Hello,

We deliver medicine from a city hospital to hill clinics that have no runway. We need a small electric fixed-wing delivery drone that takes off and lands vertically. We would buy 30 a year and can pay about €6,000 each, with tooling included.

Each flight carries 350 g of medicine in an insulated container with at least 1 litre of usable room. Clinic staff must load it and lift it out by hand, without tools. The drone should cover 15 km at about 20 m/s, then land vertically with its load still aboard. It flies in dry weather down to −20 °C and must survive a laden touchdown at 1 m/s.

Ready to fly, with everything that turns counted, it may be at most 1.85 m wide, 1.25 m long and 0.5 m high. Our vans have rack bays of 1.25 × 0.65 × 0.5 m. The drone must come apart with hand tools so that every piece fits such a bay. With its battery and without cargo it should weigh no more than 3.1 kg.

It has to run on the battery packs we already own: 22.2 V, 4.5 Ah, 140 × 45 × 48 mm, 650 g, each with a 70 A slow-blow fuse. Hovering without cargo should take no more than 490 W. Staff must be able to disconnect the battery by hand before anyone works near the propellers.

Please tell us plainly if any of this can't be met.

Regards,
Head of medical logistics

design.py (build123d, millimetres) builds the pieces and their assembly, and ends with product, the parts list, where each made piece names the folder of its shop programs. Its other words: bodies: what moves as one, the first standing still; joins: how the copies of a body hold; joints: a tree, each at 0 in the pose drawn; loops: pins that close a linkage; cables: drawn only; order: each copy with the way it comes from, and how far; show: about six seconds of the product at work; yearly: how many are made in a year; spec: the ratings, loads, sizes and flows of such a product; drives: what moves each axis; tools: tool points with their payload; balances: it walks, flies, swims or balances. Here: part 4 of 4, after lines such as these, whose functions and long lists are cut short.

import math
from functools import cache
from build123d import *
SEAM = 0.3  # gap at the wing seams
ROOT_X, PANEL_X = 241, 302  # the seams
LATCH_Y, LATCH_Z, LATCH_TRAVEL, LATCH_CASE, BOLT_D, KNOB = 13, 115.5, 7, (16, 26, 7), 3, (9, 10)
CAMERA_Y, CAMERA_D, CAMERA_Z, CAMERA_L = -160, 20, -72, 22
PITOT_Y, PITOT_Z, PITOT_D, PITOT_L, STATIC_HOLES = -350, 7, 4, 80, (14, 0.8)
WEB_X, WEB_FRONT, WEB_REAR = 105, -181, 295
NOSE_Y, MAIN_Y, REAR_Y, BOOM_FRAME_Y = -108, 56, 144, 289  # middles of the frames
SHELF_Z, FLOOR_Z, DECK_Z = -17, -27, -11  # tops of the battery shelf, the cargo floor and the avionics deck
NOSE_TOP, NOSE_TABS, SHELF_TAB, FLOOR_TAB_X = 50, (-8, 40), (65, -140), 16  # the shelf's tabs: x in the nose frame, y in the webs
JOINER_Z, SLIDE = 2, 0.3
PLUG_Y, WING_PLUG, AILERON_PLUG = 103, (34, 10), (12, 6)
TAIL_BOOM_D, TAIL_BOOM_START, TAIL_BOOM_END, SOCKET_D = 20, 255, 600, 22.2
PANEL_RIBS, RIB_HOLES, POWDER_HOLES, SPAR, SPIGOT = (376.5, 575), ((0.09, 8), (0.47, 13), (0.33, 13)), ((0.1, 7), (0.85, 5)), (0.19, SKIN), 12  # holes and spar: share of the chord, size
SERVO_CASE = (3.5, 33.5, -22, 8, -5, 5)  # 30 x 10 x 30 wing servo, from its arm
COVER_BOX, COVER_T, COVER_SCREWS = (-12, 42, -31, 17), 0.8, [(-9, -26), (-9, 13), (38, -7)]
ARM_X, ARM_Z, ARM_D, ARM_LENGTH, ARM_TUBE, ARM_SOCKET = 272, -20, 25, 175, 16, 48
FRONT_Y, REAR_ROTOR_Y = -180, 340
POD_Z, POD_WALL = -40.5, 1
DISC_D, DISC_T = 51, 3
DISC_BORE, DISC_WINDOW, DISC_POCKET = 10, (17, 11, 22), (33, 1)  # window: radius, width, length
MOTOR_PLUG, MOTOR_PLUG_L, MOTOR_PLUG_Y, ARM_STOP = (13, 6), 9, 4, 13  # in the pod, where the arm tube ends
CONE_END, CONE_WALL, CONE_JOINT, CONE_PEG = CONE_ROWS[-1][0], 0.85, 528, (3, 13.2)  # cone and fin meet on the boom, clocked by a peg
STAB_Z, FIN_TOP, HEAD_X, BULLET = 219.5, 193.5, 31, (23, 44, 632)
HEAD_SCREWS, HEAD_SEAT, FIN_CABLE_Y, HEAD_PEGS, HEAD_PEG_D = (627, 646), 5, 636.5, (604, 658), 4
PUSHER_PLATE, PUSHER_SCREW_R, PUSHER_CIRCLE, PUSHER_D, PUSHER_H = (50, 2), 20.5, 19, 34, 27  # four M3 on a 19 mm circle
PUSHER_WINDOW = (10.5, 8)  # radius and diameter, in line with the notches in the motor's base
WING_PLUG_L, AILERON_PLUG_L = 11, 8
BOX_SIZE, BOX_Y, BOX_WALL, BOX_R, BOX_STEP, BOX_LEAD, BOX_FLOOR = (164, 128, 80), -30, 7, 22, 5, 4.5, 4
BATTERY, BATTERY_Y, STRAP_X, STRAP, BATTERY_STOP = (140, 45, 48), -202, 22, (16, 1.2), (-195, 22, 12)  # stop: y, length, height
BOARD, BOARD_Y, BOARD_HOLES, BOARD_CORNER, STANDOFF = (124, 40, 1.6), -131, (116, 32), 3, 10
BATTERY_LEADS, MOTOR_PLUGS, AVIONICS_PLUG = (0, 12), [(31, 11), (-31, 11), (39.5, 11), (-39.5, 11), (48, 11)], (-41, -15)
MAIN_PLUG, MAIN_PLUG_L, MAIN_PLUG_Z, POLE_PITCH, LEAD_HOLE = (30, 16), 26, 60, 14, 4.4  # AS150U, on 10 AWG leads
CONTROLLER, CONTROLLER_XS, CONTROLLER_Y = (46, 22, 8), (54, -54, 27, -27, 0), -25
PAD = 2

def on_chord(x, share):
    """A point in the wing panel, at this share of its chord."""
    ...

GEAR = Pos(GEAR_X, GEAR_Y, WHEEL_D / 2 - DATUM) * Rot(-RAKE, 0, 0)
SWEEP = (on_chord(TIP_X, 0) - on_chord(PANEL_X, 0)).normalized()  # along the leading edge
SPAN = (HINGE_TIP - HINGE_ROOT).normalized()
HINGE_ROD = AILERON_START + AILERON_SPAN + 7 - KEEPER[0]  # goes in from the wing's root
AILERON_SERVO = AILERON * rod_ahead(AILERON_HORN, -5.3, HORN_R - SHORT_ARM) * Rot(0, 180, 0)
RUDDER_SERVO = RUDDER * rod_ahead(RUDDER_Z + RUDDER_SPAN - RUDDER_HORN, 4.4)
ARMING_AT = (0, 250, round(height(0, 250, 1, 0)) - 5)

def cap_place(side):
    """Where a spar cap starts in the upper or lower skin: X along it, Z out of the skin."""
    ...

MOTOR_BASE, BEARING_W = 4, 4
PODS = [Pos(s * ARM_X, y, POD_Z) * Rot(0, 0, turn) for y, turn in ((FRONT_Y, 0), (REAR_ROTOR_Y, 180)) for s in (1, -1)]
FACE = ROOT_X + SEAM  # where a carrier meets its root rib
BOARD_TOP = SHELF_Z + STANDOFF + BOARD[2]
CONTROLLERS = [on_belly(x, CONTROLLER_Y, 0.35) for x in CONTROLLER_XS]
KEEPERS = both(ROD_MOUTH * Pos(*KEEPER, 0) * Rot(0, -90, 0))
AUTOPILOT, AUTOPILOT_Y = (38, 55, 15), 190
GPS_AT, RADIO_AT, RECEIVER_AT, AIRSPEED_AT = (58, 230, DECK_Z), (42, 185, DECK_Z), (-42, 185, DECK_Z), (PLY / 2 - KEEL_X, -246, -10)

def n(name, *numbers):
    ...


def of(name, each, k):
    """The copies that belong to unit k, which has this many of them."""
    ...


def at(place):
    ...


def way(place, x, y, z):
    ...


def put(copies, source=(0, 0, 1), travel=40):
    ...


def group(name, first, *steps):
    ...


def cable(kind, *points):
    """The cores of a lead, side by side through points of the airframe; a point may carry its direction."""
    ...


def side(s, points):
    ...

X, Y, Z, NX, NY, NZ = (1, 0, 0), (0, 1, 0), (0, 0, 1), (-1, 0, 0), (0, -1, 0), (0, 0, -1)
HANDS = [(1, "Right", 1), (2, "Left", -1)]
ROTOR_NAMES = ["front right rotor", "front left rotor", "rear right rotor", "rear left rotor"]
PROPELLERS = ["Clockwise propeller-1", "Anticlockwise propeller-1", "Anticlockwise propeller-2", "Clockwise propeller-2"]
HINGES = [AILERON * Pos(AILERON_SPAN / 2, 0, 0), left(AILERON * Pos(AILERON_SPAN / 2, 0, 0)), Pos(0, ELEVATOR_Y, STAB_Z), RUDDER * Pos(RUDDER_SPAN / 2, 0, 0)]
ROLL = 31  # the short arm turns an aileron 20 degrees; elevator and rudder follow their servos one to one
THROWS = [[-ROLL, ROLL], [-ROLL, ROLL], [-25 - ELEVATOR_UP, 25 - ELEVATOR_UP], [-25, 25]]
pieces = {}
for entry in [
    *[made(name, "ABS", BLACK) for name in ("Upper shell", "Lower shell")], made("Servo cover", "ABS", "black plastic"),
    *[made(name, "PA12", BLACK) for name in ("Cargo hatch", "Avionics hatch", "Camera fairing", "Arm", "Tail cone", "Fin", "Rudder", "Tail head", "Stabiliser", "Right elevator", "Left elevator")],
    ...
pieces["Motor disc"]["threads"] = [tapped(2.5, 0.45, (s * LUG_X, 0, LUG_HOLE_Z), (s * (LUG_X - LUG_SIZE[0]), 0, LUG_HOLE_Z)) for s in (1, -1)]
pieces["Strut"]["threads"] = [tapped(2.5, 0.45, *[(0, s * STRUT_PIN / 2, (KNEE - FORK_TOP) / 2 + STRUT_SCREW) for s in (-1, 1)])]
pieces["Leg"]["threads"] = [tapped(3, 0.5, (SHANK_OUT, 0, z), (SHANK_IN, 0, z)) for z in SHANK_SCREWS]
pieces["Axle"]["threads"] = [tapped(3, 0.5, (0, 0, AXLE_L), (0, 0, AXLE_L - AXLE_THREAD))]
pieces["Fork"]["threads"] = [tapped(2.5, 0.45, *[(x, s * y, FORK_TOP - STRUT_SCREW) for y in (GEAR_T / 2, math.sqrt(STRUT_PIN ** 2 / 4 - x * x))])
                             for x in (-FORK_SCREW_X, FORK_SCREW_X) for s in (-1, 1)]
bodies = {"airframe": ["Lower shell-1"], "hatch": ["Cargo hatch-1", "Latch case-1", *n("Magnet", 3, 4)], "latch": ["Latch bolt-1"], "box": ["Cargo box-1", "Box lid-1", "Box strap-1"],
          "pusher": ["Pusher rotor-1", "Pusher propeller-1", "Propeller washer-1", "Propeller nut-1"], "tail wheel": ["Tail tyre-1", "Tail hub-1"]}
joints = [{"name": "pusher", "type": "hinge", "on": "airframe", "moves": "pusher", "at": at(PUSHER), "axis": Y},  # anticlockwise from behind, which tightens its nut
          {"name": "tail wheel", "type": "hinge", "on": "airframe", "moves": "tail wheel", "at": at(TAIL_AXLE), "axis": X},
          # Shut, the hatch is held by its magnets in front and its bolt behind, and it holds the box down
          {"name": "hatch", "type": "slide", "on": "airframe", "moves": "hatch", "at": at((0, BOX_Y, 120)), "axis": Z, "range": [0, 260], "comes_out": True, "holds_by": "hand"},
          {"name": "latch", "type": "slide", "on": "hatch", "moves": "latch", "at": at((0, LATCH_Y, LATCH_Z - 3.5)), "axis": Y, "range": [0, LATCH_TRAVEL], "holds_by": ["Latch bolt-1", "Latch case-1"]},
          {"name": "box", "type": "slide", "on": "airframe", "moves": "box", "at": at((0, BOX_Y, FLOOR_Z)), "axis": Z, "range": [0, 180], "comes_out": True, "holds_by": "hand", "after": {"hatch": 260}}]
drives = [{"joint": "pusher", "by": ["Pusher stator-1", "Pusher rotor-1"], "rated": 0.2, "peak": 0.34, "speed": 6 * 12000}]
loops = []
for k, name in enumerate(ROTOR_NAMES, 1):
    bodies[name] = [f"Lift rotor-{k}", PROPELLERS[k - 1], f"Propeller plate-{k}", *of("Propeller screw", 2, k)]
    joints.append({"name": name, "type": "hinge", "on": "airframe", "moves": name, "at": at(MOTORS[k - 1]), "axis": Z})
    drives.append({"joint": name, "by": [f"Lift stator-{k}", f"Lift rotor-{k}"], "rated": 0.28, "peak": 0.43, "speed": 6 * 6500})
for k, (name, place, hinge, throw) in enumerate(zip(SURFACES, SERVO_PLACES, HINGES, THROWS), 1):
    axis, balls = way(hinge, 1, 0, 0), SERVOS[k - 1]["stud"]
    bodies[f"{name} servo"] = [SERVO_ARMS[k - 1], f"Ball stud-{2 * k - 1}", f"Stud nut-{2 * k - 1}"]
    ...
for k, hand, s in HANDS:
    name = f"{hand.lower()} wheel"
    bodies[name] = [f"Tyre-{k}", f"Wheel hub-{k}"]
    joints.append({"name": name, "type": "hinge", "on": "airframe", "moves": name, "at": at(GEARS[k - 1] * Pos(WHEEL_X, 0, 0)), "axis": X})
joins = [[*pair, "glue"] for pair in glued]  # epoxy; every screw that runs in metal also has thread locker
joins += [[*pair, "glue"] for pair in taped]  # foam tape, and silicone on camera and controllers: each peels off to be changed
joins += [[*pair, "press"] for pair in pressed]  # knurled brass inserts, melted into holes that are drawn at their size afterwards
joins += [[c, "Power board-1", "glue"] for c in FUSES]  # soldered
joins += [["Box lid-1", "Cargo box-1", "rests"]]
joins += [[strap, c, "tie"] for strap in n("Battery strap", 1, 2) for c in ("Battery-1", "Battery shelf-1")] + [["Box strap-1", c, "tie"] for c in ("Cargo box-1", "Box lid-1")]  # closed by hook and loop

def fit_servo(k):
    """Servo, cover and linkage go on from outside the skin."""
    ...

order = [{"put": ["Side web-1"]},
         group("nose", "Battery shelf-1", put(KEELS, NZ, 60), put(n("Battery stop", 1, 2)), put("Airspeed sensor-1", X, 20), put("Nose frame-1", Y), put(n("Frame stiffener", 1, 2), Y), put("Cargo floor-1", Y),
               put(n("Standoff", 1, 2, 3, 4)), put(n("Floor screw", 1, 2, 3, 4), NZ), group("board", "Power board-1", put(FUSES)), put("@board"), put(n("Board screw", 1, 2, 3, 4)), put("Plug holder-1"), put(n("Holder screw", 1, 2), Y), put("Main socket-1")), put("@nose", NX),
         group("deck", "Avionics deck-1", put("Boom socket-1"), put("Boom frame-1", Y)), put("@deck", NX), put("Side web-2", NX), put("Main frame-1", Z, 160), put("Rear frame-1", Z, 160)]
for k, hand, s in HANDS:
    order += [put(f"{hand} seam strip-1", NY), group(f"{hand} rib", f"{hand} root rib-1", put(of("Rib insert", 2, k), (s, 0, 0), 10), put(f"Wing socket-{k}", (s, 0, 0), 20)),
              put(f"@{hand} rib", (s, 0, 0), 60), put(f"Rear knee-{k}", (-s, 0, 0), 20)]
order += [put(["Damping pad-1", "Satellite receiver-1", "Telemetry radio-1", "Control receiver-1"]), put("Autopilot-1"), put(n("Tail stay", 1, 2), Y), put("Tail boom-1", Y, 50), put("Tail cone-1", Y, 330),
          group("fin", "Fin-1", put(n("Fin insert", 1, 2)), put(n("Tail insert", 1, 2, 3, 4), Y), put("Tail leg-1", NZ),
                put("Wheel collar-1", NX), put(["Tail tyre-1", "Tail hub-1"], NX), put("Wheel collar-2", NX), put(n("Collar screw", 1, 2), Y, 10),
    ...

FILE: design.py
for k, hand, s in HANDS:
    out, up, sweep = (s, 0, 0), way(GEAR, 0, 0, 1), (s * SWEEP.X, SWEEP.Y, SWEEP.Z)
    down, ahead = [-v for v in up], way(GEAR, 0, -1, 0)
    arms, caps = [], side(s, [way(cap_place(skin), 0, 0, 1) for skin in (1, -1)])
    for j, end in ((k, NY), (k + 2, Y)):
        arms += [group(f"motor {j}", f"Motor disc-{j}", put([f"Lift stator-{j}", f"Lift rotor-{j}", *of("Lift bearing", 2, j)], NZ), put(of("Motor screw", 4, j))),
                 put(f"Arm tube-{j}", end, 70), put(f"Arm-{j}", end, 190), {"put": [f"Motor socket-{j}", f"Motor plug-{j}"], "path": [[0, 8.5 * end[1], 0], [0, 0, -40]]},
                 put(f"@motor {j}", NZ), put(f"Pod screw-{2 * j - 1}", way(PODS[j - 1], 1, 0, 0), 15), put(f"Pod screw-{2 * j}", way(PODS[j - 1], -1, 0, 0), 15)]
    order += [group(f"{hand} gear", f"Leg-{k}", put(f"Strut-{k}", down), put(f"Fork-{k}", down), put([f"Strut screw-{k}", *of("Fork screw", 2, k)], ahead, 15), put(f"Axle-{k}", (-s, 0, 0)), put([f"Tyre-{k}", f"Wheel hub-{k}"], out),
                    put(f"Axle washer-{k}", out), put(f"Axle screw-{k}", out)), put(f"@{hand} gear", down, 60), put(of("Leg screw", 2, k), out, 15),
              group(f"{hand} arms", f"{hand} carrier-1", put(f"Lock insert-{k}", NZ, 15), put(f"Wing plug-{k}", (-s, 0, 0)), put(f"Aileron socket-{k}", out), *arms),
              put(f"@{hand} arms", out, 160), put(of("Carrier screw", 2, k), out, 70),
              group(f"{hand} wing", f"{hand} inner panel-1", put(f"Aileron plug-{k}", (-s, 0, 0)), put(f"{hand} outer panel-1", sweep), put(f"{hand} wing tip-1", sweep),
                    put(f"Spar cap-{2 * k - 1}", caps[0]), put(f"Spar cap-{2 * k}", caps[1]),
                    put(f"{hand} aileron-1", way(HINGES[k - 1], 0, 1, 0), 60), put(f"Hinge rod-{k}", (-s * SPAN.X, -SPAN.Y, -SPAN.Z), HINGE_ROD + 10),
                    *[put(f"Keeper {name}-{k}", way(KEEPERS[k - 1], 0, 0, 1), 15) for name in ("washer", "screw")], *fit_servo(k)), put(f"@{hand} wing", out, 100), put(f"Lock screw-{k}", NZ, 20)]
order += [put(PROPELLERS, NZ, 20), put(n("Propeller plate", 1, 2, 3, 4), NZ, 20), put(n("Propeller screw", *range(1, 9)), NZ, 20), put("Pusher propeller-1", Y), put("Propeller washer-1", Y), put("Propeller nut-1", Y),
          group("avionics cover", "Avionics hatch-1", put("Arming button-1"), put("Button nut-1", NZ, 25)), put("@avionics cover"), put(n("Hatch screw", 1, 2, 3, 4)),
          {"put": ["Battery-1"], "path": [[0, 27, 0], [0, 0, 170]]}, {"put": n("Battery strap", 1, 2), "in_place": "threaded"},
          group("load", "Cargo box-1", put("Box lid-1"), {"put": ["Box strap-1"], "in_place": "threaded"}), put("@load", Z, 180), put("Main plug-1", Z, 80),
          group("cargo cover", "Cargo hatch-1", put(n("Magnet", 3, 4), NZ), put(["Latch case-1", "Latch bolt-1"], NZ)), put("@cargo cover", Z, 100)]

# Rails. 22.2 V, 22 A in hover, 63 A with all motors at their rating, 97 A with all at their peak for the seconds of transition: battery with its 70 A slow-blow fuse (it carries 105 A for 90 s),
#   10 AWG pair, AS150U plug and socket (70 A, 140 A peak), 10 AWG pair to the power board and its shunt. That plug stands free under the hatch, and pulling it cuts everything.
#   On the board each motor's branch has a blade fuse: 20 A for lift (18 A peak), 25 A for the pusher (25 A peak).
#   From there an XT60 plug (30 A, 60 A peak) and a 14 AWG pair go to each 40 A speed controller.
#   Controllers 1 to 4: three phases each to the wing sockets, from the wing plugs through the arm tubes to the plugs in the pods, and on to the lift motors. Controller 5: through the tail boom to the pusher's own leads.
# 6 V, twice 3 A: a step-down converter for the two aileron servos and one for the two tail servos (2.7 A with both stalled), each on its own pair of the avionics lead to its own servo rail on the autopilot;
#   from there a three-core lead to each servo (ailerons through the wing plugs, tail through the boom).
# 5 V, 1 A: third converter, by the same lead, which also carries the battery's voltage and current signals; from the autopilot a lead to each of satellite receiver, radio, control receiver, airspeed sensor and camera.
#   Each converter lies behind a 2 A fuse of its own.
# Each controller has a signal lead from the autopilot. The arming button, on the autopilot's safety input, stops all five motors and the servos. There are no brakes or encoders.
# The leads of pusher, servos and controllers have in-line plugs; the harness is tied to the frames, and sleeved where it passes them. Plugs, ties and sleeves aren't drawn
# The two clear leads are the pitot's hoses for ram and static pressure
RED, DARK = "red rubber", "black rubber"
MOTOR_LEAD, PHASES, PUSHER_PHASES = ((d, RED, DARK, "yellow rubber") for d in (2.3, 3, 3.5))  # 18, 16 and 14 AWG silicone wire
SUPPLY, SERVO_LEAD = (3.5, RED, DARK), (0.9, "orange plastic", "red plastic", "brown plastic")
SIGNAL, DATA, AVIONICS_LEAD, HOSE = (0.8, "white plastic", "black plastic"), (0.8, "red plastic", "black plastic", "white plastic", "green plastic"), (1.3, RED, DARK, "white plastic", "green plastic", *2 * ("orange plastic", DARK)), (3, "clear", "clear")
on_board = lambda x, y: (x, BOARD_Y + y, BOARD_TOP, Z)
PORT_Z, PLUG_END = DECK_Z + PAD + AUTOPILOT[2] - 1, MOTOR_PLUG_L - MOTOR_PLUG_Y
POD_LEAD = (ARM_Z - DISC_WINDOW[0] + PLUG_END, POD_Z - DISC_T - MOTOR_BASE - 0.8)
port = lambda x, y: (x, AUTOPILOT_Y + y, PORT_Z, NZ)
on_controller = lambda k, end, beside=0: (*(CONTROLLERS[k] * Pos(end * CONTROLLER[0] / 2, -beside, CONTROLLER[2] / 2 + 0.5)).position, Y)
on_sensor = lambda y: (AIRSPEED_AT[0] + 10, AIRSPEED_AT[1] + y, AIRSPEED_AT[2])
PUSHER_LEADS = (0, CONE_END - 40, -PUSHER_WINDOW[0], Y)


def supply_lead(k, lane):
    """From its plug over the end of the board, down through the shelf and aft through the nose frame; the leads lie in three lanes."""
    (x, y), down, turn = MOTOR_PLUGS[k], 72 + 8.5 * lane, -128 - 2 * lane
    return [on_board(x, y), (x, BOARD_Y + y, 4, Z), ((x + down) / 2, (BOARD_Y + y + turn) / 2, 17 + 8.5 * lane), (down, turn, 4, NZ), (down, turn, SHELF_Z - 3, NZ), (58 + 9 * lane, NOSE_Y, -38, (-0.55, 1, -0.1)), on_controller(k, -1)]


cables = []
for s, finish in ((1, RED), (-1, DARK)):
    x, top = s * POLE_PITCH / 2, MAIN_PLUG_Z + MAIN_PLUG_L
    cables += cable((5.5, finish), (x, NOSE_Y, top, Z), (x, NOSE_Y - 23, top + 22, NY), (x, BATTERY_Y + 27, top - 12), (x, BATTERY_Y + 15, SHELF_Z + BATTERY[2], NZ))
    cables += cable((5.5, finish), on_board(x, BATTERY_LEADS[1]), (x, NOSE_Y, MAIN_PLUG_Z - MAIN_PLUG_L, Z))
for k, hand, s in HANDS:
    leads = [(SUPPLY, supply_lead(0, 2)), (SUPPLY, supply_lead(2, 1)),
             (PHASES, [on_controller(0, 1), (76, MAIN_Y, -33), (WEB_X, 97, -13, (1, 0.3, 0.25)), (205, 92, JOINER_Z, X), (FACE - WING_PLUG_L, 92, JOINER_Z, X)]),
             (PHASES, [on_controller(2, 1), (42, MAIN_Y, -42), (WEB_X, 108, -13, (1, 0.25, 0.25)), (205, 99, JOINER_Z, X), (FACE - WING_PLUG_L, 99, JOINER_Z, X)]),
             (PHASES, [(FACE + WING_PLUG_L, 92, JOINER_Z, X), (269, 82, -11, (0.4, -0.65, -0.65)), (ARM_X, 50, ARM_Z, NY), (ARM_X, FRONT_Y + ARM_STOP, ARM_Z, NY)]),
             (MOTOR_LEAD, [(ARM_X, FRONT_Y - PLUG_END, ARM_Z, NY), *[(ARM_X, FRONT_Y - DISC_WINDOW[0], z, NZ) for z in POD_LEAD]]),
             (PHASES, [(FACE + WING_PLUG_L, 99, JOINER_Z, X), (268, 101, -9, (0.5, 0.4, -0.75)), (ARM_X, 118, ARM_Z, Y), (ARM_X, REAR_ROTOR_Y - ARM_STOP, ARM_Z, Y)]),
             (MOTOR_LEAD, [(ARM_X, REAR_ROTOR_Y + PLUG_END, ARM_Z, Y), *[(ARM_X, REAR_ROTOR_Y + DISC_WINDOW[0], z, NZ) for z in POD_LEAD]]),
             (SERVO_LEAD, [(FACE - WING_PLUG_L, 113, JOINER_Z, NX), (150, 113, 10), (WEB_X, 112, 16, NX), (60, 128, 24), (45, REAR_Y, 28), (18, 190, 28), port(13, 21)]),
             (SERVO_LEAD, [(FACE + WING_PLUG_L, 113, JOINER_Z, X), (PANEL_X - AILERON_PLUG_L, PLUG_Y, JOINER_Z, X)]),
             (SERVO_LEAD, [(PANEL_X + AILERON_PLUG_L - SEAM / 2, PLUG_Y, JOINER_Z, X), (*(on_chord(PANEL_RIBS[0], RIB_HOLES[1][0]) - (0, 0, 1)), tuple(SPAN)),
                           *[(*(AILERON_SERVO * Pos(x, 5, 0)).position, tuple(SPAN)) for x in (COVER_BOX[1] + 1, SERVO_CASE[1])]]),
             (SIGNAL, [on_controller(0, 1, -8), (40, 28, -42), (28, MAIN_Y, -32), (24, 105, 4), (20, REAR_Y, 22), (14, 185, 20), port(10, 12)]),
             (SIGNAL, [on_controller(2, 1, -8), (20, MAIN_Y, -34), (20, 105, 2), (17, REAR_Y, 19), (11, 186, 17), port(6, 12)])]
    cables += [core for kind, points in leads for core in cable(kind, *side(s, points))]
cables += [
    *cable(SUPPLY, *supply_lead(4, 0)),
    *cable(PUSHER_PHASES, on_controller(4, 1), (0, MAIN_Y, -45), (0, REAR_Y, -30), (0, 216, -20), (0, TAIL_BOOM_START - 3, -3.5, Y), (0, TAIL_BOOM_END + 15, -3.5, Y), PUSHER_LEADS),
    *cable(PHASES, PUSHER_LEADS, (0, CONE_END + PUSHER_PLATE[1] + MOTOR_BASE + 0.8, *PUSHER_LEADS[2:])),
    *cable(SIGNAL, on_controller(4, 1, 8), (9, MAIN_Y, -34), (9, 105, 4), (9, REAR_Y, 24), (8, 166, 20), port(6, -12)),
    *cable(AVIONICS_LEAD, on_board(*AVIONICS_PLUG), (AVIONICS_PLUG[0], BOARD_Y + AVIONICS_PLUG[1], 24, Z), (-72, NOSE_Y, NOSE_TOP + 5, (-0.7, 1, 0)), (-92, -66, 44, Y), (-92, 20, 32, Y), (-74, MAIN_Y, 26), (-28, REAR_Y, 28), (-11, 160, 20), port(-9, -21)),
    *cable(SERVO_LEAD, port(5, 21)[:3] + (Z,), (5, 222, 15, Y), (4, TAIL_BOOM_START - 3, 4, Y), (4, TAIL_BOOM_END + 1, 4, Y), (4.4, 622, 28, Z), (*(RUDDER_SERVO * Pos(SERVO_CASE[1], 5, 0)).position, Z)),
    *cable(SERVO_LEAD, port(-5, 21)[:3] + (Z,), (-5, 222, 15, Y), (-2, TAIL_BOOM_START - 3, 5, Y), (-2, TAIL_BOOM_END + 1, 5, Y), (-4.5, 622, 30, Z), (-4.5, 622, 120, Z), (0, FIN_CABLE_Y, FIN_TOP - 16, Z), (0, FIN_CABLE_Y, STAB_Z - 4.4, Z)),
    *cable(DATA, (*on_sensor(6), X), (-19, -232, -24), (-19, -200, -30, Y), (-14, NOSE_Y, -40, Y), (-14, 30, -40, Y), (-14, MAIN_Y, -32), (-12, 105, 2), (-13, REAR_Y, 15), (-16, 168, 16), port(-9, -12)),
    *cable(HOSE, (0, PITOT_Y + PITOT_L, PITOT_Z, Y), (-10, -253, -3), (*on_sensor(-4), NX)),
    *cable(DATA, (0, CAMERA_Y, CAMERA_Z + 1.5 + CAMERA_L, Z), (-4, -145, -40, Y), (-8, 30, -40, Y), (-8, MAIN_Y, -32), (0, 105, 2), (13, REAR_Y, 15), (15, 168, 15), port(12, -12)),
    *cable(DATA, (GPS_AT[0] - 18, GPS_AT[1], DECK_Z + 6, NX), (26, 220, 12), (19, 207, 17), port(14, 12)),
    *cable(DATA, (RADIO_AT[0], RADIO_AT[1] - 17, DECK_Z + 9, Z), (28, 168, 18, NX), port(12, -21)),
    *cable(DATA, (RECEIVER_AT[0], RECEIVER_AT[1] - 13, DECK_Z + 7, Z), (-28, 172, 17, X), port(-14, -21)),
    *cable(DATA, (0, ARMING_AT[1], ARMING_AT[2] - 19, NZ), (2, 215, 36), (5, 175, 24), port(5, -21)),
]

spin = lambda turns: {name: 360 * turns * way for name, way in zip(ROTOR_NAMES, (-1, 1, 1, -1))}
steer = lambda roll, pitch, yaw: {"right aileron servo": roll, "left aileron servo": -roll, "elevator servo": pitch, "rudder servo": yaw}

product = {
    "name": "Manta Ray VTOL delivery drone", "yearly": 30, "pieces": pieces, "bodies": bodies, "joins": joins, "joints": joints, "loops": loops, "drives": drives, "order": order, "cables": cables,
    "balances": True,
    "tools": [{"on": "Cargo box-1", "at": at((0, BOX_Y, FLOOR_Z + BOX_SIZE[2] / 2)), "payload_kg": 0.35}],
    "show": [{"move": {"hatch": 260}, "seconds": 0.6}, {"move": {"box": 180}, "seconds": 0.6}, {"move": {"box": 0}, "seconds": 0.6},
             {"move": {"hatch": 0}, "seconds": 0.6}, {"move": {"latch": LATCH_TRAVEL}, "seconds": 0.3}, {"move": spin(4), "seconds": 1.5, "steady": True},
             {"move": {**spin(7), "pusher": 1080, **steer(ROLL, THROWS[2][0], 25)}, "seconds": 1, "steady": True}, {"move": {"pusher": 2520, **steer(-ROLL, 0, -25)}, "seconds": 1, "steady": True},
             {"move": {"pusher": 3600, **steer(0, 0, 0)}, "seconds": 0.7, "steady": True}],
    "spec": {"size": [1670, None, None], "volts": 22.2, "watts": 490, "grams": 3100},
}
